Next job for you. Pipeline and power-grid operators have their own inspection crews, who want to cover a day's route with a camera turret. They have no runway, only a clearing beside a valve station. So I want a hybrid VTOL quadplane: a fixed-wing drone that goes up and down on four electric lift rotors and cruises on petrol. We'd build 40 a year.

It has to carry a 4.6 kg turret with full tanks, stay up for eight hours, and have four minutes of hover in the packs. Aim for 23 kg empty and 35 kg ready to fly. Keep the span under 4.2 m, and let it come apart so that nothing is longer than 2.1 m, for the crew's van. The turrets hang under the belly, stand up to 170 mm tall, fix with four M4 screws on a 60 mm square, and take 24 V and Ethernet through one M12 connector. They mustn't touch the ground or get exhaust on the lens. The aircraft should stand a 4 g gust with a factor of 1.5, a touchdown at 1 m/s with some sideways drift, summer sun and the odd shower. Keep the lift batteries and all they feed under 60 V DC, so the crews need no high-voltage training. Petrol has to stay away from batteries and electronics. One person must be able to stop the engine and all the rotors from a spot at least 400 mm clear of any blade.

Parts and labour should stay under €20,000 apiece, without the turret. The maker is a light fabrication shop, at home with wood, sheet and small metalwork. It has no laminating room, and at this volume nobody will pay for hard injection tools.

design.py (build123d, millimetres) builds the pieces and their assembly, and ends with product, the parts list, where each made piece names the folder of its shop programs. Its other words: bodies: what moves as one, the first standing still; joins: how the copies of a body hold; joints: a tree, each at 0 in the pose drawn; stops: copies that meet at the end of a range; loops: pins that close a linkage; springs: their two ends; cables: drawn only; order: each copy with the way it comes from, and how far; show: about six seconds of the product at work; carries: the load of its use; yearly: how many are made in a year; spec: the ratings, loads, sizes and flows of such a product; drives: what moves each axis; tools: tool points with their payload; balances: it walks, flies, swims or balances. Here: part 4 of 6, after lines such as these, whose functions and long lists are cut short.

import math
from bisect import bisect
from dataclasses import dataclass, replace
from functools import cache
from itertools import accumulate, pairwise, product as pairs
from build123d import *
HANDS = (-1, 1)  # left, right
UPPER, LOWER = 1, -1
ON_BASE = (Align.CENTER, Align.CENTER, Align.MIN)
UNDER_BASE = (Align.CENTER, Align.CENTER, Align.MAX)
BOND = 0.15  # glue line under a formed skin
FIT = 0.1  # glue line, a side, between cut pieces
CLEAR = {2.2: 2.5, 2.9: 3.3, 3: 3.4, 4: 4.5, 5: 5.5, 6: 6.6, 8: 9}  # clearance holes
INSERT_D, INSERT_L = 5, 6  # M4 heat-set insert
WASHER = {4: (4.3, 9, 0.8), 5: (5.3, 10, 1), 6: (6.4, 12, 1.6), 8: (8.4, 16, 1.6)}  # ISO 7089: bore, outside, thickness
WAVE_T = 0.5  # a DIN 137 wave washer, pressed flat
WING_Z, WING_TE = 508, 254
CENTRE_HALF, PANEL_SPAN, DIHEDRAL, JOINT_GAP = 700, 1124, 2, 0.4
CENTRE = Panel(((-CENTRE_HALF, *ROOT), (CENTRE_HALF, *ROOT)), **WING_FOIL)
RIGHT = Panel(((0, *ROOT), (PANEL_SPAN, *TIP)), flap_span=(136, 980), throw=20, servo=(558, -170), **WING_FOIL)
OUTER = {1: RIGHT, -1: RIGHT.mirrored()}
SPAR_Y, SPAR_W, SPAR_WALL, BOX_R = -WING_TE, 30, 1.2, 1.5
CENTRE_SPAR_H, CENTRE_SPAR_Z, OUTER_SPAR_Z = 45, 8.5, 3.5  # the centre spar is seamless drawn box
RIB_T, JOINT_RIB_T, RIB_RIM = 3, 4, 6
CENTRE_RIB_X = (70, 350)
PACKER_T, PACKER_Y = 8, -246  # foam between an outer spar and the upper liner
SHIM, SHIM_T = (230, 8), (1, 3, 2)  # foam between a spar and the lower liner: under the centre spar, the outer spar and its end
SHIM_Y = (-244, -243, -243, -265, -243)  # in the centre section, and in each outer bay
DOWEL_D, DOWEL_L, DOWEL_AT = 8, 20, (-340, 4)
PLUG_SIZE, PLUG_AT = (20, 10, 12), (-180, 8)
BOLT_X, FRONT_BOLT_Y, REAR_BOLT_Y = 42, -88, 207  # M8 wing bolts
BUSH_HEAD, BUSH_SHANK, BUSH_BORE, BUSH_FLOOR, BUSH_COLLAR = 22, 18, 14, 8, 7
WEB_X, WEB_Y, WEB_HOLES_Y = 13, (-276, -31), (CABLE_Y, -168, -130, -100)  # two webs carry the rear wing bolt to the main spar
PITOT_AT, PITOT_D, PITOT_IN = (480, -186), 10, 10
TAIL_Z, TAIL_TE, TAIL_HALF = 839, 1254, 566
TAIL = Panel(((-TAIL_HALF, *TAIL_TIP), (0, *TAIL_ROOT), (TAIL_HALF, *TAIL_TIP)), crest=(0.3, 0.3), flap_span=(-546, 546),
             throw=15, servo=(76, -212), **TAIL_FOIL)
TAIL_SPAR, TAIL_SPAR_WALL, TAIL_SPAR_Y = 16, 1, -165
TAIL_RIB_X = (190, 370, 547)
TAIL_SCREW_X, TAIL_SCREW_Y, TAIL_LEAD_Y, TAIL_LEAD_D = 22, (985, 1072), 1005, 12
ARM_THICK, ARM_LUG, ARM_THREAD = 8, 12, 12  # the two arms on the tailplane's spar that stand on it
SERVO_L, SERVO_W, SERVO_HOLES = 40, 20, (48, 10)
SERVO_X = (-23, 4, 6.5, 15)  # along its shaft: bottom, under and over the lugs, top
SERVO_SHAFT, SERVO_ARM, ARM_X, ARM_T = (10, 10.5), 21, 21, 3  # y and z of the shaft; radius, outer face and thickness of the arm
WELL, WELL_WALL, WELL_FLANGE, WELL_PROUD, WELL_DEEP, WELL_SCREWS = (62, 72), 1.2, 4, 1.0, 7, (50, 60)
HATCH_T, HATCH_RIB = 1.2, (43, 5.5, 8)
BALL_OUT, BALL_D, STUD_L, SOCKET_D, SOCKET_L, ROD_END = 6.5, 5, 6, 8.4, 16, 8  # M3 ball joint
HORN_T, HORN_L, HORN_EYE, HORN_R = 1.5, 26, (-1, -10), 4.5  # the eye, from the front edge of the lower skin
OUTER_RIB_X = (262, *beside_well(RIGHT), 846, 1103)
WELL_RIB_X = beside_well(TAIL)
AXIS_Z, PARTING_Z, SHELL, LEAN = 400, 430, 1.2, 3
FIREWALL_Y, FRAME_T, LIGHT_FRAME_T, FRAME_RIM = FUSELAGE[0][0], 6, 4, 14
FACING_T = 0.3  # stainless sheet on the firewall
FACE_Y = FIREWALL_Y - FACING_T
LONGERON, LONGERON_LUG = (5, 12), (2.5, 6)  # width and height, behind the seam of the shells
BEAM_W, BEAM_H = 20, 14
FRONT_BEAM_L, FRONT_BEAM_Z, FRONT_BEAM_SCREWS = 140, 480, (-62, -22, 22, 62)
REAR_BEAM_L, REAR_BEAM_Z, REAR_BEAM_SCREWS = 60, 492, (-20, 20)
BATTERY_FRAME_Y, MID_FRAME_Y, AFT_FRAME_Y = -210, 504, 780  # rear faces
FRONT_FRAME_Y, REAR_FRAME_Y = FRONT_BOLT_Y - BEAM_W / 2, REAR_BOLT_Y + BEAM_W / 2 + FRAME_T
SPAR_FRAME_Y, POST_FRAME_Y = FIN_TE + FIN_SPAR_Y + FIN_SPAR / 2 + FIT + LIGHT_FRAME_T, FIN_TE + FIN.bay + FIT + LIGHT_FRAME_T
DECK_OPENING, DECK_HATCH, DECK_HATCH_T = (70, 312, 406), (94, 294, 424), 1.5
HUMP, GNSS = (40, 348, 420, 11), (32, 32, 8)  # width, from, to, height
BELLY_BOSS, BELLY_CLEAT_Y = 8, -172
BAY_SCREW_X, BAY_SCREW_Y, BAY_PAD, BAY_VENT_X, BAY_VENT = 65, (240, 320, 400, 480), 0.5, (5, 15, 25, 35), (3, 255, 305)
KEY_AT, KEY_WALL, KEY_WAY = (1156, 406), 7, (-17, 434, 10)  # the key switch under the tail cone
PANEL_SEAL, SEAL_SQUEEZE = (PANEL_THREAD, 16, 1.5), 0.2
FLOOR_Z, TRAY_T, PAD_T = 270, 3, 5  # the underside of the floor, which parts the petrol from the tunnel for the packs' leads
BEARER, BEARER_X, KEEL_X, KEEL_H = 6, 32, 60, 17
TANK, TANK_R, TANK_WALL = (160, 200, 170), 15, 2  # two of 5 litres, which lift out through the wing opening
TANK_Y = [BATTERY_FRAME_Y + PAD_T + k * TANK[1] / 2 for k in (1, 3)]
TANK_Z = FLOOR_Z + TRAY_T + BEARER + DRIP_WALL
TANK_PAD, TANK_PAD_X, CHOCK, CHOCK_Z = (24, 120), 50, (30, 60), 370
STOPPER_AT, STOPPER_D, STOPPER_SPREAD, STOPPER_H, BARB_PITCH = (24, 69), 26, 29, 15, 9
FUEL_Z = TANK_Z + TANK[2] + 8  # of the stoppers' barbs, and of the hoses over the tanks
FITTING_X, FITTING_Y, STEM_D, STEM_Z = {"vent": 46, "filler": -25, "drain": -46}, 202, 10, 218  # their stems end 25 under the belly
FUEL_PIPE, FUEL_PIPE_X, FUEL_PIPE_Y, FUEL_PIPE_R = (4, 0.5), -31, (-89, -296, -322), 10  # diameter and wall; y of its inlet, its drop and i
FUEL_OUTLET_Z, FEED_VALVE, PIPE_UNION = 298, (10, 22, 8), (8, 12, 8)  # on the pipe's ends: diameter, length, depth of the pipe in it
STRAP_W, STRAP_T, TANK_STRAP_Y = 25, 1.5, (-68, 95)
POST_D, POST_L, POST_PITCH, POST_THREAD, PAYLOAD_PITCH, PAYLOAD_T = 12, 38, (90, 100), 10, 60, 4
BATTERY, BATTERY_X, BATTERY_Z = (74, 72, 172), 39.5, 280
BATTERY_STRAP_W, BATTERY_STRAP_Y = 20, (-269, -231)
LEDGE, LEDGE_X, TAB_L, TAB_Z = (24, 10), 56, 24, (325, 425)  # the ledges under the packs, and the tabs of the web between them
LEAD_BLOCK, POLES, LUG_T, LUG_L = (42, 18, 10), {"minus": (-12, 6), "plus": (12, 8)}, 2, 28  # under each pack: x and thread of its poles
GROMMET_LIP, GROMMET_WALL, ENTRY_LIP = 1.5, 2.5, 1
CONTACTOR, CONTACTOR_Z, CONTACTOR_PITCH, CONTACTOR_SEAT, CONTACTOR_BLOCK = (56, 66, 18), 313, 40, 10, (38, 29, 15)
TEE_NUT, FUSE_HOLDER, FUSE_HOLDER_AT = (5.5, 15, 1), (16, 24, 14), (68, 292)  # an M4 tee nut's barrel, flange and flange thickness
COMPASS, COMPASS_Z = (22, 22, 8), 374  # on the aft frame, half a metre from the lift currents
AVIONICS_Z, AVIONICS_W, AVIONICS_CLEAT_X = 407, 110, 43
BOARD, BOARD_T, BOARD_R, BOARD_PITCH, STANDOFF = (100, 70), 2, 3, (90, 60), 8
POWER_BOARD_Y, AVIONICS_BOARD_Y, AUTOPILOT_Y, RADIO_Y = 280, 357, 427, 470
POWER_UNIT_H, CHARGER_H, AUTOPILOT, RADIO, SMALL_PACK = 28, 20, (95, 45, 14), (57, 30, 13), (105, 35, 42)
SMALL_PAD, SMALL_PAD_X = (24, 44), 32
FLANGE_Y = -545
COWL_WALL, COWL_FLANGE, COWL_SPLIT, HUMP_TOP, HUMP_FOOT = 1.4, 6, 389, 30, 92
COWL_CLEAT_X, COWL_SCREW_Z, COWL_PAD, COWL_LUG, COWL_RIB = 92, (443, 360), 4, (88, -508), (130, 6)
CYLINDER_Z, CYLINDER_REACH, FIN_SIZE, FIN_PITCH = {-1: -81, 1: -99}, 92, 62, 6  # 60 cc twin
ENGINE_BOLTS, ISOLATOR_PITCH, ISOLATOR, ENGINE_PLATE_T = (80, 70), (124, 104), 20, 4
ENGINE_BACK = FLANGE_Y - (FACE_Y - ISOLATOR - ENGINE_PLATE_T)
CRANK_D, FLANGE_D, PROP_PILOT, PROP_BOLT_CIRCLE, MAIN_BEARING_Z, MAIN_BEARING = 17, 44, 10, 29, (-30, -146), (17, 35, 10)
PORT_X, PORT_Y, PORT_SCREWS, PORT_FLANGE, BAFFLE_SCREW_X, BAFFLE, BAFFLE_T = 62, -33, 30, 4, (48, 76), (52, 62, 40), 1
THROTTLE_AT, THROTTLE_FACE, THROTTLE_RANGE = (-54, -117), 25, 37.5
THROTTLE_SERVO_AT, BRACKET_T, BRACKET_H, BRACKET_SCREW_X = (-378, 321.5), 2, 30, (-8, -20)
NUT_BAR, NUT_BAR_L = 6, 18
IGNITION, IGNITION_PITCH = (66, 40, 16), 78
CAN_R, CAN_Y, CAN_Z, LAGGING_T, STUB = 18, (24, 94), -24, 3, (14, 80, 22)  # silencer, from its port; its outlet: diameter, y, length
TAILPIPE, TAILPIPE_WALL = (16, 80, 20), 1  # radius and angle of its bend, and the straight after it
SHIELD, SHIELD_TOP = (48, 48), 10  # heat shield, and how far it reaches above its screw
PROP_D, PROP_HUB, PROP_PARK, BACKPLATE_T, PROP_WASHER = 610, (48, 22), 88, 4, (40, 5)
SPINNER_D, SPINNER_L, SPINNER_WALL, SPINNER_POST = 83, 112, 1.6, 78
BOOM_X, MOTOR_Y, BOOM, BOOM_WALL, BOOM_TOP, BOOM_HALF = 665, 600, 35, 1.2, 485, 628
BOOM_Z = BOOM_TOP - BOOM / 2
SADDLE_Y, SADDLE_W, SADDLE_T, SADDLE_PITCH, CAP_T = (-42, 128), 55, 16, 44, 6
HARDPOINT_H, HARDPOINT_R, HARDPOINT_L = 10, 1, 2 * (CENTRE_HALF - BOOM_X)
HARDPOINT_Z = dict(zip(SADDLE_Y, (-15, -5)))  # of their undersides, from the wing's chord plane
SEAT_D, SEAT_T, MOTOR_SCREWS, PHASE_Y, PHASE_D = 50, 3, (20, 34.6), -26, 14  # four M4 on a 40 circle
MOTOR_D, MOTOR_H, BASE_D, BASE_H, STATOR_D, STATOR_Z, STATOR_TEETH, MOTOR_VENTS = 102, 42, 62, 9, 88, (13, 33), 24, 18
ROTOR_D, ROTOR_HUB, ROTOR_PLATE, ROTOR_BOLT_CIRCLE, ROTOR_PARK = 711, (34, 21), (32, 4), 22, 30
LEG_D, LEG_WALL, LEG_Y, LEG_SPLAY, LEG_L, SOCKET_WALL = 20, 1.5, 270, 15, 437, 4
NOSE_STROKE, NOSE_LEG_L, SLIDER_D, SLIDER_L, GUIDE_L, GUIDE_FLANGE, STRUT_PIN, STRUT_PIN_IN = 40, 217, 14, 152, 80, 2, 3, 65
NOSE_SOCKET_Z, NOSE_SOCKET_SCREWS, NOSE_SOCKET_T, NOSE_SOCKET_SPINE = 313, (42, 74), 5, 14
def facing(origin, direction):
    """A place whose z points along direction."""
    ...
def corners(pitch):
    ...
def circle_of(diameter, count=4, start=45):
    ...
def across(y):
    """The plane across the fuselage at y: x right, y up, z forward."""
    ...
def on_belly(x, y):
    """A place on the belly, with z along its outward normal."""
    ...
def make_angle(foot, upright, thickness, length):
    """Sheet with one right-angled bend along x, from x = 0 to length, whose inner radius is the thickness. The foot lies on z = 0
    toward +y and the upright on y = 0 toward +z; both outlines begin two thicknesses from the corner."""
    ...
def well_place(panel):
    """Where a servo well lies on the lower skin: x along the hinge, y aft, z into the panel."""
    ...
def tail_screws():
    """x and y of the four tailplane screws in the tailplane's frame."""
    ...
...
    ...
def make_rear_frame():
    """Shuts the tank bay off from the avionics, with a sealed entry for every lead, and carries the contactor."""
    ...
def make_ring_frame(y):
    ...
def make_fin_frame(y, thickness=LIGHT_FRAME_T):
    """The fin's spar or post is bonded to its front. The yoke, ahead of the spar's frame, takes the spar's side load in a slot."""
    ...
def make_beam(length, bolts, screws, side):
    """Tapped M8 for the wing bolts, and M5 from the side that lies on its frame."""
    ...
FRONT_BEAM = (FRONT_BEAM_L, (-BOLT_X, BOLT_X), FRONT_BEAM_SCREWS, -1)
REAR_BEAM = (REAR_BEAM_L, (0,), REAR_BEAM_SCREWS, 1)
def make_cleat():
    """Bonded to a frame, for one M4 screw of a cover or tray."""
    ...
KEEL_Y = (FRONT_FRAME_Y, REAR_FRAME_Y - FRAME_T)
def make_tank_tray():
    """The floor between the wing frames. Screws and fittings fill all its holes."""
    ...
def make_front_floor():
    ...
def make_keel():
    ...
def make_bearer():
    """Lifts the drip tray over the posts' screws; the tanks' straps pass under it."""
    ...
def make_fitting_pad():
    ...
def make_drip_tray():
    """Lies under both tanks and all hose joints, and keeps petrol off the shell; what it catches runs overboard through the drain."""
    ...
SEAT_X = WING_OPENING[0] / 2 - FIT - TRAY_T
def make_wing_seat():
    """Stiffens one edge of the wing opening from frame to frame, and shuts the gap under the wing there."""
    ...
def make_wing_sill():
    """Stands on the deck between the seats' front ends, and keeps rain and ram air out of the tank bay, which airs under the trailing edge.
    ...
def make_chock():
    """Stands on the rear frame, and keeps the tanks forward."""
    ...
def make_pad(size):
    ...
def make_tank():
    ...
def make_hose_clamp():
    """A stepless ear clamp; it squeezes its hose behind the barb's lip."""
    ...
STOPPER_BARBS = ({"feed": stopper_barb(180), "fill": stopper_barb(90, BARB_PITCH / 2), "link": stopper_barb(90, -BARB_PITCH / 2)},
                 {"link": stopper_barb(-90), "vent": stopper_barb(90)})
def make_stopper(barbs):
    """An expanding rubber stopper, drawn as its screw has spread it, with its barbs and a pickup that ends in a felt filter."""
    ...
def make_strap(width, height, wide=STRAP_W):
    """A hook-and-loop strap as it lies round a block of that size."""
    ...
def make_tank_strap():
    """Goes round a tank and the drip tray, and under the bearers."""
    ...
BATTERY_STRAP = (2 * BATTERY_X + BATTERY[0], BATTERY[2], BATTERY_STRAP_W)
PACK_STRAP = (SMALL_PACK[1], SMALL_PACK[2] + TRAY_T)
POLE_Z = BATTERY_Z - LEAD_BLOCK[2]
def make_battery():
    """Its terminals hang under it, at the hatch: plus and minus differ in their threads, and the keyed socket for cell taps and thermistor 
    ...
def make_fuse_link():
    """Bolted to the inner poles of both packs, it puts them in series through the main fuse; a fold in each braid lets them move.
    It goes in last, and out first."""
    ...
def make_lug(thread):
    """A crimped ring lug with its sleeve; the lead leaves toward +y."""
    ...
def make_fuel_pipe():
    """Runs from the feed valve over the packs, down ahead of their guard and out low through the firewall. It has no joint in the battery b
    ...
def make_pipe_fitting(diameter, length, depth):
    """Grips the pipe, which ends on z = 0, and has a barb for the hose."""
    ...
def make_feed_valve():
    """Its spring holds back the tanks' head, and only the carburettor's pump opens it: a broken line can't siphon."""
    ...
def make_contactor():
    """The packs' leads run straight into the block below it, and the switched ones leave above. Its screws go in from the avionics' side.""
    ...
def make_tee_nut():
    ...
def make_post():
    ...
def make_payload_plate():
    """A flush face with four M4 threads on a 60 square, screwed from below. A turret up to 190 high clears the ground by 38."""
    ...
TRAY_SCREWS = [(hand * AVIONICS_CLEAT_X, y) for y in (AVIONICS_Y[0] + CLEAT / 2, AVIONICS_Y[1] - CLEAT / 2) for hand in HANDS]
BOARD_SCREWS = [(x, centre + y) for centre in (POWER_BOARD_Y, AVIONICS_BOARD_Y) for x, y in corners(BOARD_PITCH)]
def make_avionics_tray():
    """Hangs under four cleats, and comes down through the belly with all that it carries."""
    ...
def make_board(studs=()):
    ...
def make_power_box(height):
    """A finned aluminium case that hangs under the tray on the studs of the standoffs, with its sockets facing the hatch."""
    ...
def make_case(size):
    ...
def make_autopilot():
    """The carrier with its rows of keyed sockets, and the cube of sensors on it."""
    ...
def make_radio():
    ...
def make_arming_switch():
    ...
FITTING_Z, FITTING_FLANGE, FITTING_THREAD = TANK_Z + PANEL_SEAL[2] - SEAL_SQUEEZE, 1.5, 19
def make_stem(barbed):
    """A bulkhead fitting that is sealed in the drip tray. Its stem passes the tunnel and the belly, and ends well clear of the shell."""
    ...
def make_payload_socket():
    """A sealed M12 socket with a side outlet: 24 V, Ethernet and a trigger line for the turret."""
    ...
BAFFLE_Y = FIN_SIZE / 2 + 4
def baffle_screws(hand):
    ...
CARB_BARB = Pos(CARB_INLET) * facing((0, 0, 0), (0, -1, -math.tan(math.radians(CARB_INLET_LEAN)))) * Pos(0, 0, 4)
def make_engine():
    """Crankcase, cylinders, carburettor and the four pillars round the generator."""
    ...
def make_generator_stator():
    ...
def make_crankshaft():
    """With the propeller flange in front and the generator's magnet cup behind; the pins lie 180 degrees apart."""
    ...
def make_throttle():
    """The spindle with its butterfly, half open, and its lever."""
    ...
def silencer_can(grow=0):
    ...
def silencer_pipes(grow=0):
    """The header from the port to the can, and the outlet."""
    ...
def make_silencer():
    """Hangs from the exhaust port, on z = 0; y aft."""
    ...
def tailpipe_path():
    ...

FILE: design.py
@cache
def make_tailpipe():
    """An elbow that is welded to a silencer's outlet, and throws the gas out sideways, clear of belly, turret and cooling slots."""
    with BuildPart() as pipe:
        with BuildSketch():
            Circle(STUB[0] / 2)
            Circle(STUB[0] / 2 - TAILPIPE_WALL, mode=Mode.SUBTRACT)
        sweep(path=tailpipe_path())
    return pipe.part


@cache
def make_lagging():
    """Glass tape, wound on a silencer's can and wired down."""
    with BuildPart() as lagging:
        add(silencer_can(LAGGING_T))
        add([silencer_can(), silencer_pipes(0.5)], mode=Mode.SUBTRACT)
    return lagging.part


def baffle_outlines():
    width, length, drop = BAFFLE
    with BuildSketch() as top:
        with Locations((0, 2 * BAFFLE_T)):
            Rectangle(width, length - 2 * BAFFLE_T, align=Align.MIN)
        fillet(top.vertices().group_by(Axis.Y)[-1], 8)
        with Locations((width / 2, BAFFLE_Y)), GridLocations(BAFFLE_SCREW_X[1] - BAFFLE_SCREW_X[0], 0, 2, 1):
            Circle(CLEAR[3] / 2, mode=Mode.SUBTRACT)
    with BuildSketch() as back:
        with Locations((0, 2 * BAFFLE_T)):
            Rectangle(width, drop - 2 * BAFFLE_T, align=Align.MIN)
        fillet(back.vertices().group_by(Axis.Y)[-1], 8)
    return top.sketch, back.sketch


@cache
def make_baffle():
    """Covers a cylinder's top and back, so that the air goes down through its fins."""
    return make_angle(*baffle_outlines(), BAFFLE_T, BAFFLE[0])


PLATE_Y = FACE_Y - ISOLATOR - ENGINE_PLATE_T  # its front face
BRACKET_X = THROTTLE_FACE - ARM_X + SERVO_X[1]
BRACKET_Z = THROTTLE_SERVO_AT[1] + SERVO_SHAFT[1]


def make_engine_plate():
    with BuildPart() as plate:
        with BuildSketch():
            RectangleRounded(ENGINE_BOLTS[0] + 18, ENGINE_BOLTS[1] + 16, 8)
            for hand in HANDS:
                SlotCenterToCenter(math.hypot(*ISOLATOR_PITCH), 22, rotation=hand * math.degrees(math.atan2(ISOLATOR_PITCH[1], ISOLATOR_PITCH[0])))
            with Locations((sum(BRACKET_SCREW_X) / 2 + 3, BRACKET_Z - AXIS_Z - BRACKET_H / 2)):
                RectangleRounded(36, 60, 5, align=(Align.CENTER, Align.MIN))
            Circle(30, mode=Mode.SUBTRACT)
            with Locations(*corners(ENGINE_BOLTS), *corners(ISOLATOR_PITCH)):
                Circle(CLEAR[6] / 2, mode=Mode.SUBTRACT)
        extrude(amount=ENGINE_PLATE_T)
        with Locations(*[(x, BRACKET_Z - AXIS_Z) for x in BRACKET_SCREW_X]):
            Hole(4 / 2)
    return plate.part


def bracket_outlines():
    reach = PLATE_Y - THROTTLE_SERVO_AT[0]
    with BuildSketch() as foot:
        with Locations((0, 2 * BRACKET_T)):
            Rectangle(BRACKET_H, BRACKET_X - BRACKET_SCREW_X[1] + 7 - 2 * BRACKET_T, align=Align.MIN)
        fillet(foot.vertices().group_by(Axis.Y)[-1], 4)
        with Locations(*[(BRACKET_H / 2, BRACKET_X - x) for x in BRACKET_SCREW_X]):
            Circle(CLEAR[4] / 2, mode=Mode.SUBTRACT)
    with BuildSketch() as web:
        with Locations((0, 2 * BRACKET_T)):
            Rectangle(BRACKET_H, reach + SERVO_HOLES[0] / 2 + 5 - 2 * BRACKET_T, align=Align.MIN)
        fillet(web.vertices().group_by(Axis.Y)[-1], 4)
        with Locations((BRACKET_H / 2, reach)):
            RectangleRounded(SERVO_W + 2 * BOND, SERVO_L + 2 * BOND, 1, mode=Mode.SUBTRACT)
            with Locations(*corners(SERVO_HOLES[::-1])):
                Circle(CLEAR[3] / 2, mode=Mode.SUBTRACT)
    return foot.sketch, web.sketch


def make_throttle_bracket():
    return make_angle(*bracket_outlines(), BRACKET_T, BRACKET_H)


@cache
def make_nut_bar():
    """Lies behind the bracket and takes two of the servo's bolts, where no spanner has room."""
    with BuildPart() as bar:
        Box(NUT_BAR_L, NUT_BAR, NUT_BAR, align=UNDER_BASE)
        with GridLocations(SERVO_HOLES[1], 0, 2, 1):
            Hole(3 / 2)
    return bar.part


@cache
def make_heat_shield():
    """Hangs on a lower isolator's screw, and keeps the silencer's heat off the rubber and the firewall."""
    with BuildPart() as shield:
        with BuildSketch():
            with Locations((0, SHIELD_TOP)):
                RectangleRounded(*SHIELD, 6, align=(Align.CENTER, Align.MAX))
            Circle(CLEAR[6] / 2, mode=Mode.SUBTRACT)
        extrude(amount=BAFFLE_T)
    return shield.part


@cache
def make_isolator():
    """A rubber bobbin, tapped M6 in front, with an M6 stud behind."""
    with BuildPart() as bobbin:
        Cylinder(ISOLATOR / 2, ISOLATOR, align=ON_BASE)
        Cylinder(6 / 2, 16, align=UNDER_BASE)
        with Locations((0, 0, ISOLATOR)):
            Hole(6 / 2, 8)
    return bobbin.part


def make_ignition():
    with BuildPart() as box:
        add(make_case(IGNITION))
        with BuildSketch():
            RectangleRounded(IGNITION_PITCH + 10, 14, 4)
        extrude(amount=5)
        with GridLocations(IGNITION_PITCH, 0, 2, 1):
            Hole(4 / 2)
    return box.part


def make_backplate():
    with BuildPart() as plate:
        Cylinder(BACKPLATE_D / 2, BACKPLATE_T, align=ON_BASE)
        chamfer(plate.edges().sort_by(Axis.Z)[-1], 0.5)
        Hole(PROP_PILOT / 2)
        with Locations(*circle_of(PROP_BOLT_CIRCLE)):
            Hole(CLEAR[5] / 2)
    return plate.part


WASHER_Z = BACKPLATE_T + PROP_HUB[1]
WASHER_POST = (12, SPINNER_POST - WASHER_Z, 10)  # diameter, height, depth of its M3 thread


def make_prop_washer():
    """Clamps the propeller, and carries the spinner on its post."""
    diameter, height, thread = WASHER_POST
    with BuildPart() as washer:
        Cylinder(PROP_WASHER[0] / 2, PROP_WASHER[1], align=ON_BASE)
        Cylinder(diameter / 2, height, align=ON_BASE)
        chamfer(washer.edges().sort_by(Axis.Z)[-1], 0.5)
        with Locations((0, 0, height)):
            Hole(3 / 2, thread)
        with Locations(*circle_of(PROP_BOLT_CIRCLE)):
            Hole(CLEAR[5] / 2)
    return washer.part


# ======================================================================== Where the pieces go

UP, DOWN, AFT, FORE, LEFTWARD, RIGHTWARD = (0, 0, 1), (0, 0, -1), (0, 1, 0), (0, -1, 0), (-1, 0, 0), (1, 0, 0)
FLIP = Rot(180, 0, 0)
PROP = NOSE * Rot(0, 0, PROP_PARK)


def outboard(hand):
    """Turns +x toward the tip on that side."""
    return Rot(0, 0, 90 - 90 * hand)


def rib_at(frame, x, hand=1, thickness=RIB_T):
    return frame * Plane.YZ.offset(hand * x - (hand < 0) * thickness).location


def spots(frame, points, z=0):
    return [frame * Pos(x, y, z) for x, y in points]


def way(frame, direction):
    """A direction of that frame, in the aircraft's."""
    return (frame * Pos(direction)).position - frame.position


class Linkage:
    """A servo, and the pushrod from its arm to the ball on a horn or lever."""

    def __init__(self, servo, ball, hinge):
        self.servo, self.axis = servo, way(servo, RIGHTWARD)
        self.shaft = (servo * Pos(ARM_X, *SERVO_SHAFT)).position
        self.balls = [(servo * Pos(ARM_X + BALL_OUT, SERVO_SHAFT[0], SERVO_SHAFT[1] - SERVO_ARM)).position, ball.position]
        run = self.balls[1] - self.balls[0]
        levers = [abs((end - centre).cross(run).dot(self.axis)) for end, centre in zip(self.balls, (self.shaft, hinge))]
        self.ratio = levers[1] / levers[0]  # servo turn to surface turn, at neutral
        self.length = 5 * round((run.length - 2 * ROD_END) / 5)
        self.studs = [facing(centre, self.axis) for centre in self.balls]
        self.sockets = [Plane(centre, x_dir=run * sign, z_dir=self.axis).location for centre, sign in zip(self.balls, (1, -1))]
        self.rod = self.sockets[0] * facing(((run.length + self.length) / 2, 0, 0), RIGHTWARD)

    def make_rod(self):
        return make_pin(3, self.length, UNDER_BASE)


class Control(Linkage):
    """A control surface on its panel, with its linkage."""

    def __init__(self, frame, flap):
        self.frame, self.flap, self.horn = frame, flap, rib_at(frame, flap.horn_x)
        self.hinge = (frame * Pos(flap.hinge)).position
        super().__init__(frame * well_place(flap.panel), frame * Pos(flap.horn_x + HORN_T + BALL_OUT, *flap.eye), self.hinge)
        self.nut = frame * facing((flap.horn_x, *flap.eye), LEFTWARD)
        self.spar, self.strip = frame * Pos(flap.start), frame * flap.strip_place()
        self.cores = [frame * Pos(start) for start, _ in flap.cores]
        self.skins = {side: frame * flap.skin_place(side) for side in (UPPER, LOWER)}
        self.ribs = [rib_at(frame, x) for x in (flap.start, flap.start + flap.length - RIB_T)]
        self.bay_ribs = [rib_at(frame, x) for x in (flap.panel.flap_span[0] - RIB_T, flap.panel.flap_span[1])]


AILERONS = [Control(PANELS[hand], Flap(OUTER[hand])) for hand in HANDS]
PITCH, YAW = Control(TAILPLANE, ELEVATOR), Control(UPRIGHT, RUDDER)
CONTROLS = {"left aileron": AILERONS[0], "right aileron": AILERONS[1], "elevator": PITCH, "rudder": YAW}
HATCH_SCREWS = [place * FLIP for control in CONTROLS.values() for place in spots(control.servo, corners(WELL_SCREWS), -HATCH_T)]
THROTTLE = NOSE * Pos(0, *THROTTLE_AT)
POWER = Linkage(Pos(THROTTLE_FACE - ARM_X, *THROTTLE_SERVO_AT), THROTTLE * Pos(THROTTLE_FACE + BALL_OUT, -SERVO_ARM), THROTTLE.position)
THROTTLE_BOLTS = [POWER.servo * place for place in SERVO_SCREWS]
NUT_BARS = [POWER.servo * Plane((SERVO_X[1] - BRACKET_T, end * SERVO_HOLES[0] / 2, SERVO_SHAFT[1]), x_dir=UP, z_dir=RIGHTWARD).location for end in HANDS]
LINKAGES = {**CONTROLS, "throttle": POWER}

# Wing
BOOM_RIB_X = (CENTRE_HALF - HARDPOINT_L, CENTRE_HALF - RIB_T)
HARDPOINTS = [Pos(hand * BOOM_X, y, WING_Z + z) for hand in HANDS for y, z in HARDPOINT_Z.items()]
REAR_SPARS = [WING * Pos(hand * (WEB_X + RIB_T + FIT) - (hand < 0) * REAR_SPAR_L[CENTRE]) for hand in HANDS]
CENTRE_LINERS = {liner.side: [WING * Pos(hand * k * BAY_PITCH) * liner.place(hand) for hand in HANDS for k in range(2)]
                 for liner in (CENTRE_LINER, CENTRE_LOWER_LINER)}
LINERS, UNDER_LINERS = ([[PANELS[hand] * liner.place(hand) for hand in HANDS] for liner in liners] for liners in (OUTER_LINERS, LOWER_LINERS))
TAIL_LINER_PLACES = [[TAILPLANE * Rot(0, turn, 0) * liner.place() for turn in turns]
                     for liner, turns in zip(TAIL_LINERS, [(0,), (180,), (180,), (0,), *[(0, 180)] * 4])]
CENTRE_SHIMS = [WING * Pos(hand * (CENTRE_LINER.x + k * BAY_PITCH), SHIM_Y[0], CENTRE_SPAR_Z - CENTRE_SPAR_H / 2) * FLIP for hand in HANDS for k in range(2)]
OUTER_SHIMS = [[PANELS[hand] * Pos(hand * liner.x, y, OUTER_SPAR_Z - SPAR_W / 2) * FLIP for liner, y in zip(LOWER_LINERS, SHIM_Y[1:])] for hand in HANDS]
PACKERS = [[PANELS[hand] * Pos(0, PACKER_Y, OUTER_SPAR_Z + SPAR_W / 2) * outboard(hand) * Pos(liner.x - liner.length / 2, PACKER_T / 2) * Rot(90, 0, 0)
            for hand in HANDS] for liner in OUTER_LINERS]
BUSHES = [Pos(-BOLT_X, FRONT_BOLT_Y, FRONT_BEAM_Z), Pos(BOLT_X, FRONT_BOLT_Y, FRONT_BEAM_Z), Pos(0, REAR_BOLT_Y, REAR_BEAM_Z)]
JOINERS = [WING * Pos(hand * CENTRE_HALF, SPAR_Y, CENTRE_SPAR_Z) * outboard(hand) * Rot(90, 0, 0) for hand in HANDS]
JOINER_SCREWS = [joiner * hole for joiner in JOINERS for hole in JOINER_HOLES]
WING_PLUGS = [PANELS[hand] * Pos(0, *PLUG_AT) * outboard(hand) for hand in HANDS]
PITOT = WING * Pos(*PITOT_AT, CENTRE.height(*PITOT_AT, LOWER))

# Booms, in the order left front, left rear, right front, right rear
CORNERS = {"left front": (-1, -1), "left rear": (-1, 1), "right front": (1, -1), "right rear": (1, 1)}
PODS = [Pos(hand * BOOM_X, end * MOTOR_Y, BOOM_Z) * outboard(end) for hand, end in CORNERS.values()]
FLANKS = [pod * pod_flank(hand * end) for pod, (hand, end) in zip(PODS, CORNERS.values())]
MOTORS = [pod * Pos(0, 0, BOOM / 2 + SEAT_T) for pod in PODS]
BELLS = [motor * Rot(0, 0, hand * end * ROTOR_PARK) for motor, (hand, end) in zip(MOTORS, CORNERS.values())]
ROTOR_SCREWS = [place for bell in BELLS for place in spots(bell, circle_of(ROTOR_BOLT_CIRCLE), MOTOR_H + ROTOR_HUB[1] + ROTOR_PLATE[1])]
SADDLES = {y: [Pos(hand * BOOM_X, y, BOOM_TOP) for hand in HANDS] for y in SADDLE_Y}
SADDLE_BOLTS = {y: [saddle * Pos(k * SADDLE_PITCH / 2, 0, -SADDLE_LEGS - CAP_T) * FLIP for saddle in SADDLES[y] for k in HANDS] for y in SADDLE_Y}
CAPS = [saddle * Pos(0, 0, -SADDLE_LEGS) for y in SADDLE_Y for saddle in SADDLES[y]]
LEG_SOCKETS = [Pos(hand * BOOM_X, LEG_Y, BOOM_Z) * outboard(hand) for hand in HANDS]
FEET = [socket * LEG_TOP * Pos(0, 0, -LEG_L) for socket in LEG_SOCKETS]

# Fuselage
KEY_HOLE = Pos(0, BOND) * Pos(0, *KEY_AT) * FLIP
KEY, PAYLOAD_SOCKET = (place * Pos(0, 0, PANEL_SEAL[2] - SEAL_SQUEEZE) for place in (KEY_HOLE, PAYLOAD_HOLE))
STEMS = [Pos(x, y, FITTING_Z) for x, y in FITTINGS_AT]
PANEL_NUTS = [KEY_HOLE * Pos(0, 0, -KEY_WALL) * FLIP, *(Pos(x, y, FLOOR_Z) * FLIP * Rot(0, 0, 30) for x, y in FITTINGS_AT),
              PAYLOAD_HOLE * Pos(0, 0, -SHELL - BOND) * FLIP]
WALL_FRONT = across(FACE_Y).location
BULKHEAD = across(BULKHEAD_Y).location
WALL_REAR = across(FIREWALL_Y + FRAME_T).location
ISOLATORS = spots(WALL_FRONT * Pos(0, AXIS_Z), corners(ISOLATOR_PITCH))
SHIELDS, PLATE_WASHERS = ([place * Pos(0, 0, ISOLATOR + ENGINE_PLATE_T) for place in ISOLATORS[k::2]] for k in range(2))
ISOLATOR_SCREWS = [place * Pos(0, 0, z) for places, z in ((SHIELDS, BAFFLE_T), (PLATE_WASHERS, WASHER[6][2])) for place in places]
SOCKET_BOLTS = spots(WALL_FRONT * Pos(0, NOSE_SOCKET_Z), corners(NOSE_SOCKET_SCREWS))
IGNITION_SCREWS = [WALL_FRONT * Pos(hand * IGNITION_PITCH / 2, AXIS_Z) for hand in HANDS]
BEHIND_WALL = Pos(0, 0, -FACING_T - FRAME_T) * FLIP
BEAM_SCREWS = [*(facing((x, FRONT_FRAME_Y - FRAME_T, FRONT_BEAM_Z - BEAM_H / 2), FORE) for x in FRONT_BEAM_SCREWS),
               *(facing((x, REAR_FRAME_Y, REAR_BEAM_Z - BEAM_H / 2), AFT) for x in REAR_BEAM_SCREWS)]
COWL_CLEATS = [Plane((hand * COWL_CLEAT_X, COWL_SCREW_Y, z), x_dir=UP, z_dir=(hand, 0, 0)).location for hand in HANDS for z in COWL_SCREW_Z]
BELLY_CLEATS = [Pos(0, y, z + BELLY_BOSS) * FLIP for y, z in BELLY_SCREWS]
TRAY_CLEATS = [Pos(x, y, TRAY_TOP) * FLIP for x, y in TRAY_SCREWS]
COWL_LUGS = [Pos(hand * COWL_LUG[0], COWL_LUG[1], COWL_SPLIT) * FLIP for hand in HANDS]
POSTS = spots(Pos(0, 0, FLOOR_Z), corners(POST_PITCH))
PAYLOAD_Z = FLOOR_Z - POST_L - PAYLOAD_T
STOPPERS = [Pos(STOPPER_AT[0], y + STOPPER_AT[1], TANK_TOP) for y in TANK_Y]
VALVE, UNION = facing((FUEL_PIPE_X, FUEL_PIPE_Y[0], FUEL_Z), AFT), facing((FUEL_PIPE_X, FUEL_PIPE_Y[2], FUEL_OUTLET_Z), FORE)
# Each hose's two barbs, with z along the way it leaves them
HOSES = {"feed": (STOPPERS[0] * STOPPER_BARBS[0]["feed"], VALVE * Pos(0, 0, FEED_VALVE[1] - FEED_VALVE[2])),
         "link": tuple(stopper * barbs["link"] for stopper, barbs in zip(STOPPERS, STOPPER_BARBS)),
         "fill": (STOPPERS[0] * STOPPER_BARBS[0]["fill"], STEMS[1] * Pos(0, 0, FITTING_FLANGE)),
         "vent": (STOPPERS[1] * STOPPER_BARBS[1]["vent"], STEMS[0] * Pos(0, 0, FITTING_FLANGE)),
         "engine": (UNION * Pos(0, 0, PIPE_UNION[1] - PIPE_UNION[2]), NOSE * CARB_BARB)}
HOSE_CLAMPS = [barb * Pos(0, 0, 1.5) for ends in HOSES.values() for barb in ends]
# The packs' poles from left to right: to the minus lead, the two of the fuse link, and to the plus lead
TERMINALS = {pole: [Pos(hand * BATTERY_X + x, BATTERY_Y, POLE_Z) for hand in HANDS] for pole, (x, _) in POLES.items()}
LUGS = {"minus": TERMINALS["minus"][0], "plus": TERMINALS["plus"][1]}
POLE_WASHERS = {pole: [place * FLIP * Pos(0, 0, LUG_T) for place in places] for pole, places in TERMINALS.items()}
CONTACTOR_PLACE = Plane((0, REAR_FRAME_Y, CONTACTOR_Z), x_dir=LEFTWARD, z_dir=AFT).location
TEE_NUTS = [facing((hand * CONTACTOR_PITCH / 2, KEEL_Y[1], CONTACTOR_Z), FORE) for hand in HANDS]
FUSE_HOLDERS = [Plane((hand * FUSE_HOLDER_AT[0], REAR_FRAME_Y, FUSE_HOLDER_AT[1]), x_dir=LEFTWARD, z_dir=AFT).location for hand in HANDS]
COMPASS_PLACE = across(AFT_FRAME_Y - LIGHT_FRAME_T).location * Pos(0, COMPASS_Z)
BOARD_Z = TRAY_TOP + STANDOFF
ENGINE_PLATE = NOSE * Pos(0, 0, ENGINE_BACK - ENGINE_PLATE_T)
BRACKET = Plane((BRACKET_X, PLATE_Y, BRACKET_Z - BRACKET_H / 2), x_dir=UP, z_dir=FORE).location
BAFFLES = [NOSE * Pos(hand * PORT_X - BAFFLE[0] / 2, BAFFLE_Y + BAFFLE_T, CYLINDER_Z[hand] - BAFFLE_Y) * Rot(90, 0, 0) for hand in HANDS]
SILENCERS = [Pos(hand * PORT_X, FLANGE_Y - CYLINDER_Z[hand], AXIS_Z + PORT_Y) for hand in HANDS]
TAILPIPES = [place * Pos(0, STUB[1], CAN_Z - STUB[2]) * outboard(hand) for place, hand in zip(SILENCERS, HANDS)]

SCREWS = {"Wing bolt": "ISO4762 M8x20", "Joiner screw": "ISO4762 M5x10", "Front saddle bolt": "ISO4762 M5x60", "Rear saddle bolt": "ISO4762 M5x70",
          "Motor screw": "ISO4762 M4x12", "Controller screw": "TAPPING 2.9x16", "Rotor screw": "ISO10642 M3x30", "Servo screw": "TAPPING 2.9x9.5",
          "Servo hatch screw": "TAPPING 2.2x6.5", "Tail screw": "ISO7380 M4x16", "Beam screw": "ISO4762 M5x16", "Socket bolt": "ISO4762 M4x20",
          "Ignition screw": "ISO4762 M4x12", "Post screw": "ISO7380 M5x12", "Tray screw": "ISO7380 M4x12", "Board screw": "ISO7380 M3x6",
          "Deck screw": "TAPPING 2.9x9.5", "Engine screw": "ISO4762 M6x16", "Isolator screw": "ISO4762 M6x12", "Bracket screw": "ISO7380 M4x6",
          "Baffle screw": "ISO7380 M3x6", "Silencer screw": "ISO4762 M4x12", "Cowl screw": "ISO7380 M4x12", "Propeller bolt": "ISO4762 M5x40",
          "Spinner screw": "ISO4762 M3x16", "Belly screw": "ISO7380 M4x16", "Avionics hatch screw": "TAPPING 2.9x9.5", "Throttle bolt": "ISO7380 M3x10",
          "Payload plate screw": "ISO10642 M5x12", "Contactor screw": "ISO4762 M4x16", "Minus screw": "ISO7380 M6x10", "Plus screw": "ISO7380 M8x10"}

if __name__ == "__main__":
    screw = {name: make_screw(size) for name, size in SCREWS.items()}
    washer = {d: make_ring(*size) for d, size in WASHER.items()}
    assembly = Compound(children=[
        Pos() * make_shell(LOWER),  # Lower shell-1
        Pos() * make_shell(UPPER),  # Upper shell-1
        Pos(0, BOND) * make_tail_cone(),  # Tail cone-1
        Pos() * make_deck_ring(),  # Deck ring-1
        Pos() * make_deck_hatch(),  # Deck hatch-1
        *[Pos(x, y, deck_seat(x, y)) * screw["Deck screw"] for x, y in deck_screws()],  # Deck screw
        Pos(0, HUMP_Y, HUMP_Z - DECK_HATCH_T - GNSS[2]) * make_case(GNSS),  # Satellite receiver-1
        Pos() * make_belly_hatch(),  # Belly hatch-1
        *[Pos(0, y, z) * FLIP * screw["Belly screw"] for y, z in BELLY_SCREWS],  # Belly screw
        Pos() * make_avionics_hatch(),  # Avionics hatch-1
        Pos() * make_hatch_rail(-1),  # Left hatch rail-1
        Pos() * make_hatch_rail(1),  # Right hatch rail-1
        *[place * Pos(0, 0, BAY_PAD) * screw["Avionics hatch screw"] for hand in HANDS for place in BAY_SCREWS[hand]],  # Avionics hatch screw
        KEY * make_arming_switch(),  # Arming switch-1
        STEMS[0] * make_stem(True),  # Tank vent-1
        STEMS[1] * make_stem(True),  # Filler-1
        STEMS[2] * make_stem(False),  # Tray drain-1
        *[on_belly(x, y) * make_grommet(STEM_D + 2 * GROMMET_WALL, SHELL) for x, y in FITTINGS_AT],  # Belly grommet
        PAYLOAD_SOCKET * make_payload_socket(),  # Payload socket-1
        *[place * make_ring(*PANEL_SEAL, UNDER_BASE) for place in (KEY, *STEMS, PAYLOAD_SOCKET)],  # Panel seal
        *[place * make_panel_nut() for place in PANEL_NUTS],  # Panel nut
        WALL_REAR * make_firewall(),  # Firewall-1
        across(FIREWALL_Y).location * make_firewall_facing(),  # Firewall facing-1
        WALL_REAR * make_cable_entry(ENGINE_ENTRY, FRAME_T),  # Firewall grommet-1
        across(FIREWALL_Y).location * Pos(FUEL_PIPE_X, FUEL_OUTLET_Z) * make_grommet(PIPE_GROMMET, FRAME_T),  # Pipe grommet-1
        *[Pos(0, 0, PARTING_Z) * Rot(0, 90 - 90 * hand, 0) * Pos(0, 0, -LONGERON[1] / 2) * make_longeron() for hand in HANDS],  # Longeron
        across(BATTERY_FRAME_Y).location * make_battery_frame(),  # Battery frame-1
        across(BATTERY_FRAME_Y).location * make_cable_entry(ENGINE_ENTRY, LIGHT_FRAME_T),  # Bulkhead grommet-1
        rib_at(Pos(), -LIGHT_FRAME_T / 2) * make_battery_web(),  # Battery web-1
        *[BULKHEAD * Pos(hand * LEDGE_X, BATTERY_Z) * make_ledge() for hand in HANDS],  # Battery ledge
        Pos(FUEL_PIPE_X) * make_fuel_pipe(),  # Fuel pipe-1
        VALVE * make_feed_valve(),  # Feed valve-1
        UNION * make_pipe_fitting(*PIPE_UNION),  # Pipe union-1
        *[place * make_hose_clamp() for place in HOSE_CLAMPS],  # Hose clamp
        across(FRONT_FRAME_Y).location * make_front_frame(),  # Front wing frame-1
        across(FRONT_FRAME_Y).location * make_cable_entry(FRONT_ENTRY, FRAME_T),  # Main lead grommet-1
        across(REAR_FRAME_Y).location * make_rear_frame(),  # Rear wing frame-1
        across(REAR_FRAME_Y).location * make_cable_entry(REAR_ENTRY, FRAME_T),  # Tunnel grommet-1
        across(REAR_FRAME_Y).location * make_cable_entry(ENGINE_ENTRY, FRAME_T),  # Engine lead grommet-1
        across(REAR_FRAME_Y).location * make_cable_entry(WING_ENTRY, FRAME_T),  # Wing lead grommet-1
        *[rib_at(Pos(), SEAT_X, hand, TRAY_T) * make_wing_seat() for hand in HANDS],  # Wing seat
        across(FRONT_FRAME_Y).location * make_wing_sill(),  # Wing sill-1
        CONTACTOR_PLACE * make_contactor(),  # Contactor-1
        *[place * make_tee_nut() for place in TEE_NUTS],  # Tee nut
        *[CONTACTOR_PLACE * Pos(hand * CONTACTOR_PITCH / 2, 0, CONTACTOR_SEAT) * screw["Contactor screw"] for hand in HANDS],  # Contactor screw
        *[place * make_case(FUSE_HOLDER) for place in FUSE_HOLDERS],  # Fuse holder
        across(MID_FRAME_Y).location * make_ring_frame(MID_FRAME_Y),  # Middle frame-1
        across(AFT_FRAME_Y).location * make_ring_frame(AFT_FRAME_Y),  # Aft frame-1
        COMPASS_PLACE * make_case(COMPASS),  # Compass-1
        across(SPAR_FRAME_Y).location * make_fin_frame(SPAR_FRAME_Y),  # Fin spar frame-1
        across(YOKE_Y).location * make_fin_frame(YOKE_Y, FRAME_T),  # Fin yoke-1
        across(POST_FRAME_Y).location * make_fin_frame(POST_FRAME_Y),  # Fin post frame-1
        Pos(0, FRONT_BOLT_Y, FRONT_BEAM_Z) * make_beam(*FRONT_BEAM),  # Front beam-1
        Pos(0, REAR_BOLT_Y, REAR_BEAM_Z) * make_beam(*REAR_BEAM),  # Rear beam-1
        *[place * washer[5] for place in BEAM_SCREWS],  # Beam washer
        *[place * Pos(0, 0, WASHER[5][2]) * screw["Beam screw"] for place in BEAM_SCREWS],  # Beam screw
        *[place * make_cleat() for place in COWL_CLEATS + BELLY_CLEATS + TRAY_CLEATS],  # Cleat
        WALL_FRONT * Pos(0, NOSE_SOCKET_Z) * make_nose_socket(),  # Nose leg socket-1
        *[place * Pos(0, 0, NOSE_SOCKET_T) * screw["Socket bolt"] for place in SOCKET_BOLTS],  # Socket bolt
        *[place * BEHIND_WALL * washer[4] for place in SOCKET_BOLTS + IGNITION_SCREWS],  # Firewall washer
        *[place * BEHIND_WALL * Pos(0, 0, WASHER[4][2]) * make_lock_nut(4) for place in SOCKET_BOLTS],  # Socket nut
        NOSE_LEG_MOUTH * make_nose_leg(),  # Nose leg-1
        NOSE_LEG_MOUTH * make_strut_guide(),  # Strut guide-1
        NOSE_LEG_MOUTH * STRUT_PIN_PLACE * Pos(0, 0, -LEG_D) * make_pin(STRUT_PIN, LEG_D),  # Strut pin-1
        SPRING_SEAT * make_nose_spring(),  # Nose spring-1
        SLIDER_FOOT * Pos(0, 0, SLIDER_L) * washer[8],  # Spring washer-1
        SLIDER_FOOT * make_slider(),  # Nose slider-1
        SLIDER_FOOT * make_foot(SLIDER_D),  # Nose foot-1
        Pos(0, 0, FLOOR_Z) * make_tank_tray(),  # Tank tray-1
        Pos(0, 0, FLOOR_Z) * make_front_floor(),  # Front floor-1
        *[rib_at(Pos(0, 0, FLOOR_Z), hand * KEEL_X - LIGHT_FRAME_T / 2) * make_keel() for hand in HANDS],  # Keel
        *[rib_at(Pos(0, 0, FLOOR_TOP), hand * BEARER_X - BEARER / 2) * make_bearer() for hand in HANDS],  # Bearer
        Pos(0, 0, FLOOR_TOP) * make_fitting_pad(),  # Fitting pad-1
        Pos(0, 0, DRIP_Z) * make_drip_tray(),  # Drip tray-1
        *[across(BATTERY_FRAME_Y + PAD_T).location * Pos(hand * TANK_PAD_X, TANK_Z + TANK[2] / 2) * make_pad(TANK_PAD) for hand in HANDS],  # Tank pad
        across(KEEL_Y[1]).location * Pos(0, CHOCK_Z) * make_chock(),  # Tank chock-1
        *[Pos(0, y, TANK_Z + TANK[2] / 2) * make_tank() for y in TANK_Y],  # Tank
        STOPPERS[0] * make_stopper(STOPPER_BARBS[0]),  # Tank stopper-1
        STOPPERS[1] * make_stopper(STOPPER_BARBS[1]),  # Rear stopper-1
        *[across(y).location * make_tank_strap() for y in TANK_STRAP_Y],  # Tank strap
        *[place * make_post() for place in POSTS],  # Payload post
        Pos(0, 0, PAYLOAD_Z) * make_payload_plate(),  # Payload plate-1
        *[place * Pos(0, 0, TRAY_T) * screw["Post screw"] for place in POSTS],  # Post screw
        *[place * Pos(0, 0, -POST_L - PAYLOAD_T) * FLIP * screw["Payload plate screw"] for place in POSTS],  # Payload plate screw
        *[Pos(hand * BATTERY_X, BATTERY_Y, BATTERY_Z) * make_battery() for hand in HANDS],  # Lift battery
        Pos() * make_battery_guard(),  # Battery guard-1
        Pos(0, BATTERY_Y, POLE_Z) * make_fuse_link(),  # Fuse link-1
        LUGS["minus"] * make_lug(6),  # Minus lug-1
        LUGS["plus"] * make_lug(8),  # Plus lug-1
        *[place * make_ring(*WASHER[6][:2], WAVE_T) for place in POLE_WASHERS["minus"]],  # Minus washer
        *[place * make_ring(*WASHER[8][:2], WAVE_T) for place in POLE_WASHERS["plus"]],  # Plus washer
        *[place * Pos(0, 0, WAVE_T) * screw["Minus screw"] for place in POLE_WASHERS["minus"]],  # Minus screw
        *[place * Pos(0, 0, WAVE_T) * screw["Plus screw"] for place in POLE_WASHERS["plus"]],  # Plus screw
        *[across(y).location * Pos(0, BATTERY_Z + BATTERY[2] / 2) * make_strap(*BATTERY_STRAP) for y in BATTERY_STRAP_Y],  # Battery strap
        Pos(0, 0, AVIONICS_Z) * make_avionics_tray(),  # Avionics tray-1
        *[place * Pos(0, 0, TRAY_T) * screw["Tray screw"] for place in TRAY_CLEATS],  # Tray screw
        Pos(0, POWER_BOARD_Y, AVIONICS_Z) * make_power_box(POWER_UNIT_H),  # Power unit-1
        Pos(0, AVIONICS_BOARD_Y, AVIONICS_Z) * make_power_box(CHARGER_H),  # Charger-1
        *[Pos(x, y, TRAY_TOP) * make_standoff() for x, y in BOARD_SCREWS],  # Standoff
        Pos(0, POWER_BOARD_Y, BOARD_Z) * make_board(("plus", "minus")),  # Power board-1
        Pos(0, AVIONICS_BOARD_Y, BOARD_Z) * make_board(),  # Avionics board-1
        *[Pos(x, y, BOARD_Z + BOARD_T) * screw["Board screw"] for x, y in BOARD_SCREWS],  # Board screw
        Pos(0, AUTOPILOT_Y, AVIONICS_Z - SMALL_PACK[2]) * make_case(SMALL_PACK),  # Starter battery-1
        rib_at(Pos(0, AUTOPILOT_Y, TRAY_TOP - PACK_STRAP[1] / 2), 0) * make_strap(*PACK_STRAP),  # Starter battery strap-1
        *[Pos(hand * SMALL_PAD_X, AUTOPILOT_Y, TRAY_TOP) * make_pad(SMALL_PAD) for hand in HANDS],  # Autopilot pad
        Pos(0, AUTOPILOT_Y, TRAY_TOP + PAD_T) * make_autopilot(),  # Autopilot-1
        Pos(0, RADIO_Y, TRAY_TOP) * make_radio(),  # Radio-1

        WALL_FRONT * Pos(0, AXIS_Z) * make_ignition(),  # Ignition-1
        *[place * BEHIND_WALL * Pos(0, 0, WASHER[4][2]) * screw["Ignition screw"] for place in IGNITION_SCREWS],  # Ignition screw
        *[place * make_isolator() for place in ISOLATORS],  # Isolator
        *[place * BEHIND_WALL * washer[6] for place in ISOLATORS],  # Isolator washer
        *[place * BEHIND_WALL * Pos(0, 0, WASHER[6][2]) * make_lock_nut(6) for place in ISOLATORS],  # Isolator nut
        *[place * make_heat_shield() for place in SHIELDS],  # Heat shield
        *[place * washer[6] for place in PLATE_WASHERS],  # Plate washer
        *[place * screw["Isolator screw"] for place in ISOLATOR_SCREWS],  # Isolator screw
        ENGINE_PLATE * make_engine_plate(),  # Engine plate-1
        *[place * FLIP * screw["Engine screw"] for place in spots(ENGINE_PLATE, corners(ENGINE_BOLTS))],  # Engine screw
        NOSE * make_engine(),  # Engine-1
        NOSE * make_generator_stator(),  # Generator stator-1
        *[NOSE * Pos(0, 0, z) * make_ring(*MAIN_BEARING) for z in MAIN_BEARING_Z],  # Main bearing
        PROP * make_crankshaft(),  # Crankshaft-1
        THROTTLE * make_throttle(),  # Throttle-1
        BRACKET * make_throttle_bracket(),  # Throttle bracket-1
        *[facing((x, PLATE_Y - BRACKET_T, BRACKET_Z), FORE) * screw["Bracket screw"] for x in BRACKET_SCREW_X],  # Bracket screw
        *[place * make_baffle() for place in BAFFLES],  # Baffle
        *[NOSE * facing((x, y + BAFFLE_T, z), AFT) * screw["Baffle screw"] for hand in HANDS for x, y, z in baffle_screws(hand)],  # Baffle screw
        *[place * make_silencer() for place in SILENCERS],  # Silencer
        *[place * make_lagging() for place in SILENCERS],  # Lagging
        *[place * make_tailpipe() for place in TAILPIPES],  # Tailpipe
        *[place * Pos(k * PORT_SCREWS / 2, 0, -PORT_FLANGE) * FLIP * screw["Silencer screw"] for place in SILENCERS for k in HANDS],  # Silencer screw
        Pos() * make_upper_cowl(-1),  # Upper left cowl-1
        Pos() * make_upper_cowl(1),  # Upper right cowl-1
        Pos() * make_lower_cowl(-1),  # Lower left cowl-1
        Pos() * make_lower_cowl(1),  # Lower right cowl-1
        *[place * make_ring(4, INSERT_D, INSERT_L, UNDER_BASE) for place in COWL_LUGS],  # Cowl insert
        *[place * Pos(0, 0, COWL_PAD) * screw["Cowl screw"] for place in COWL_CLEATS + COWL_LUGS],  # Cowl screw
        PROP * make_backplate(),  # Spinner backplate-1
        PROP * Pos(0, 0, BACKPLATE_T) * make_propeller(),  # Propeller-1
        PROP * Pos(0, 0, WASHER_Z) * make_prop_washer(),  # Propeller washer-1
        *[place * screw["Propeller bolt"] for place in spots(PROP, circle_of(PROP_BOLT_CIRCLE), WASHER_Z + PROP_WASHER[1])],  # Propeller bolt
        PROP * make_spinner(),  # Spinner-1
        PROP * Pos(0, 0, SPINNER_SEAT) * screw["Spinner screw"],  # Spinner screw-1

        WING * make_centre_skin(UPPER),  # Centre upper skin-1
        WING * make_centre_skin(LOWER),  # Centre lower skin-1
        WING * Pos(-CENTRE_HALF, SPAR_Y, CENTRE_SPAR_Z) * make_spar(*CENTRE_SPAR_BOX),  # Centre spar-1
        *[place * make_rear_spar(CENTRE) for place in REAR_SPARS],  # Centre rear spar
        WING * nose_place(CENTRE) * make_nose_strip(CENTRE),  # Centre nose strip-1
        *[place * make_liner(CENTRE_LINER) for place in CENTRE_LINERS[UPPER]],  # Centre liner
        *[place * make_liner(CENTRE_LOWER_LINER) for place in CENTRE_LINERS[LOWER]],  # Centre lower liner
        *[place * make_shim(SHIM_T[0]) for place in CENTRE_SHIMS],  # Centre shim
        *[rib_at(WING, WEB_X, hand) * make_bolt_web() for hand in HANDS],  # Bolt web
        *[rib_at(WING, x, hand) * make_centre_rib() for hand in HANDS for x in CENTRE_RIB_X],  # Centre rib
        *[rib_at(WING, x, hand) * make_boom_rib() for hand in HANDS for x in BOOM_RIB_X],  # Boom rib
        *[place * make_hardpoint() for place in HARDPOINTS],  # Hardpoint
        *[WING * Pos(hand * BOLT_X) * make_bolt_block(True) for hand in HANDS],  # Front bolt block
        WING * make_bolt_block(False),  # Rear bolt block-1
        *[place * make_bush(*FRONT_BUSH) for place in BUSHES[:2]],  # Front bush
        BUSHES[2] * make_bush(*REAR_BUSH),  # Rear bush-1
        *[place * Pos(0, 0, BUSH_FLOOR) * screw["Wing bolt"] for place in BUSHES],  # Wing bolt
        PITOT * make_pitot(),  # Pitot-1
        *[place * make_wing_plug(False) for place in WING_PLUGS],  # Wing socket

        *[place * make_wing_plug(True) for place in WING_PLUGS],  # Wing plug
        *[place * make_joiner() for place in JOINERS],  # Wing joiner
        *[place * screw["Joiner screw"] for place in JOINER_SCREWS],  # Joiner screw
        PANELS[-1] * make_outer_skin(-1, UPPER),  # Left upper skin-1
        PANELS[-1] * make_outer_skin(-1, LOWER),  # Left lower skin-1
        PANELS[1] * make_outer_skin(1, UPPER),  # Right upper skin-1
        PANELS[1] * make_outer_skin(1, LOWER),  # Right lower skin-1
        *[PANELS[hand] * Pos(0, SPAR_Y, OUTER_SPAR_Z) * outboard(hand) * make_spar(*OUTER_SPAR_BOX) for hand in HANDS],  # Outer spar
        *[PANELS[hand] * Pos(min(hand * REAR_SPAR_L[RIGHT], 0)) * make_rear_spar(RIGHT) for hand in HANDS],  # Outer rear spar
        *[PANELS[hand] * nose_place(RIGHT, hand) * make_nose_strip(RIGHT) for hand in HANDS],  # Outer nose strip
        *[rib_at(PANELS[hand], 0, hand, JOINT_RIB_T) * make_root_rib() for hand in HANDS],  # Root rib
        *[rib_at(PANELS[hand], OUTER_RIB_X[0], hand) * make_outer_rib(0) for hand in HANDS],  # Wing rib A
        *[rib_at(PANELS[hand], OUTER_RIB_X[1], hand) * make_outer_rib(1) for hand in HANDS],  # Wing rib B
        *[rib_at(PANELS[hand], OUTER_RIB_X[2], hand) * make_outer_rib(2) for hand in HANDS],  # Wing rib C
        *[rib_at(PANELS[hand], OUTER_RIB_X[3], hand) * make_outer_rib(3) for hand in HANDS],  # Wing rib D
        *[rib_at(PANELS[hand], OUTER_RIB_X[4], hand) * make_outer_rib(4) for hand in HANDS],  # Wing rib E
        *[place * make_liner(OUTER_LINERS[0]) for place in LINERS[0]],  # Wing liner A
        *[place * make_liner(OUTER_LINERS[1]) for place in LINERS[1]],  # Wing liner B
        *[place * make_liner(OUTER_LINERS[2]) for place in LINERS[2]],  # Wing liner C
        *[place * make_liner(OUTER_LINERS[3]) for place in LINERS[3]],  # Wing liner D
        *[place * make_packer(OUTER_LINERS[0]) for place in PACKERS[0]],  # Packer A
        *[place * make_packer(OUTER_LINERS[1]) for place in PACKERS[1]],  # Packer B
        *[place * make_packer(OUTER_LINERS[2]) for place in PACKERS[2]],  # Packer C
        *[place * make_packer(OUTER_LINERS[3]) for place in PACKERS[3]],  # Packer D
        *[place * make_liner(LOWER_LINERS[0]) for place in UNDER_LINERS[0]],  # Lower liner A
        *[place * make_liner(LOWER_LINERS[1]) for place in UNDER_LINERS[1]],  # Lower liner B
        *[place * make_liner(LOWER_LINERS[2]) for place in UNDER_LINERS[2]],  # Lower liner C
        *[place * make_liner(LOWER_LINERS[3]) for place in UNDER_LINERS[3]],  # Lower liner D
        *[place * make_shim(SHIM_T[1]) for places in OUTER_SHIMS for place in places[:-1]],  # Outer shim
        *[places[-1] * make_shim(SHIM_T[2]) for places in OUTER_SHIMS],  # Tip shim
        *[place * make_bay_rib(RIGHT) for control in AILERONS for place in control.bay_ribs],  # Wing bay rib
        *[PANELS[hand] * facing((hand * JOINT_RIB_T, *DOWEL_AT), (-hand, 0, 0)) * make_pin(DOWEL_D, DOWEL_L) for hand in HANDS],  # Incidence pin
        PANELS[-1] * Pos(-PANEL_SPAN - BOND) * make_winglet(-1),  # Left winglet-1
        PANELS[1] * Pos(PANEL_SPAN + BOND) * make_winglet(1),  # Right winglet-1
        AILERONS[0].skins[UPPER] * make_flap_skin(AILERON, UPPER),  # Left aileron upper skin-1
        AILERONS[0].skins[LOWER] * make_flap_skin(AILERON, LOWER),  # Left aileron lower skin-1
        AILERONS[1].skins[UPPER] * make_flap_skin(AILERON, UPPER),  # Right aileron upper skin-1
        AILERONS[1].skins[LOWER] * make_flap_skin(AILERON, LOWER),  # Right aileron lower skin-1
        *[control.spar * make_flap_spar(AILERON) for control in AILERONS],  # Aileron spar
        *[control.cores[0] * make_flap_core(AILERON, 0) for control in AILERONS],  # Aileron long core
        *[control.cores[1] * make_flap_core(AILERON, 1) for control in AILERONS],  # Aileron short core
        *[control.horn * make_horn(AILERON) for control in AILERONS],  # Aileron horn
        *[place * make_flap_rib(AILERON) for control in AILERONS for place in control.ribs],  # Aileron rib
        *[control.strip * make_flap_hinge(AILERON) for control in AILERONS],  # Aileron hinge

        TAILPLANE * make_tail_skin(UPPER),  # Tailplane upper skin-1
        TAILPLANE * make_tail_skin(LOWER),  # Tailplane lower skin-1
        TAILPLANE * Pos(-TAIL_SPAR_BOX[3] / 2, TAIL_SPAR_Y) * make_spar(*TAIL_SPAR_BOX),  # Tailplane spar-1
        TAILPLANE * Pos(-REAR_SPAR_L[TAIL] / 2) * make_rear_spar(TAIL),  # Tailplane rear spar-1
        *[TAILPLANE * nose_place(TAIL, hand) * make_nose_strip(TAIL) for hand in HANDS],  # Tail nose strip
        rib_at(TAILPLANE, WELL_RIB_X[0]) * make_tail_rib(WELL_RIB_X[0]),  # Inner well rib-1
        rib_at(TAILPLANE, WELL_RIB_X[1]) * make_tail_rib(WELL_RIB_X[1]),  # Outer well rib-1
        *[rib_at(TAILPLANE, TAIL_RIB_X[0], hand) * make_tail_rib(TAIL_RIB_X[0]) for hand in HANDS],  # Tail rib A
        *[rib_at(TAILPLANE, TAIL_RIB_X[1], hand) * make_tail_rib(TAIL_RIB_X[1]) for hand in HANDS],  # Tail rib B
        *[rib_at(TAILPLANE, TAIL_RIB_X[2], hand) * make_tail_rib(TAIL_RIB_X[2]) for hand in HANDS],  # Tail rib C
        *[place * make_bay_rib(TAIL) for place in PITCH.bay_ribs],  # Tail bay rib
        *[place * make_liner(TAIL_LINERS[0]) for place in TAIL_LINER_PLACES[0]],  # Tail liner A
        *[place * make_liner(TAIL_LINERS[1]) for place in TAIL_LINER_PLACES[1]],  # Tail liner B
        *[place * make_liner(TAIL_LINERS[2]) for place in TAIL_LINER_PLACES[2]],  # Tail liner C
        *[place * make_liner(TAIL_LINERS[3]) for place in TAIL_LINER_PLACES[3]],  # Tail liner D
        *[place * make_liner(TAIL_LINERS[4]) for place in TAIL_LINER_PLACES[4]],  # Tail liner E
        *[place * make_liner(TAIL_LINERS[5]) for place in TAIL_LINER_PLACES[5]],  # Tail liner F
        *[place * make_liner(TAIL_LINERS[6]) for place in TAIL_LINER_PLACES[6]],  # Tail liner G
        *[place * make_liner(TAIL_LINERS[7]) for place in TAIL_LINER_PLACES[7]],  # Tail liner H
        *[rib_at(TAILPLANE, TAIL_SCREW_X - ARM_THICK / 2, hand, ARM_THICK) * make_tail_arm() for hand in HANDS],  # Tail arm
        *[Pos(x, y + TAIL_TE, CAP_Z) * FLIP * screw["Tail screw"] for x, y in tail_screws()],  # Tail screw
        TAILPLANE * Pos(-TAIL_HALF - BOND) * make_tail_tip(-1),  # Left tail tip-1
        TAILPLANE * Pos(TAIL_HALF + BOND) * make_tail_tip(1),  # Right tail tip-1
        PITCH.skins[UPPER] * make_flap_skin(ELEVATOR, UPPER),  # Elevator upper skin-1
        PITCH.skins[LOWER] * make_flap_skin(ELEVATOR, LOWER),  # Elevator lower skin-1
        PITCH.spar * make_flap_spar(ELEVATOR),  # Elevator spar-1
        PITCH.cores[0] * make_flap_core(ELEVATOR, 0),  # Elevator long core-1
        PITCH.cores[1] * make_flap_core(ELEVATOR, 1),  # Elevator short core-1
        PITCH.horn * make_horn(ELEVATOR),  # Elevator horn-1
        *[place * make_flap_rib(ELEVATOR) for place in PITCH.ribs],  # Elevator rib
        PITCH.strip * make_flap_hinge(ELEVATOR),  # Elevator hinge-1
        UPRIGHT * make_fin_skin(UPPER),  # Fin right skin-1
        UPRIGHT * make_fin_skin(LOWER),  # Fin left skin-1
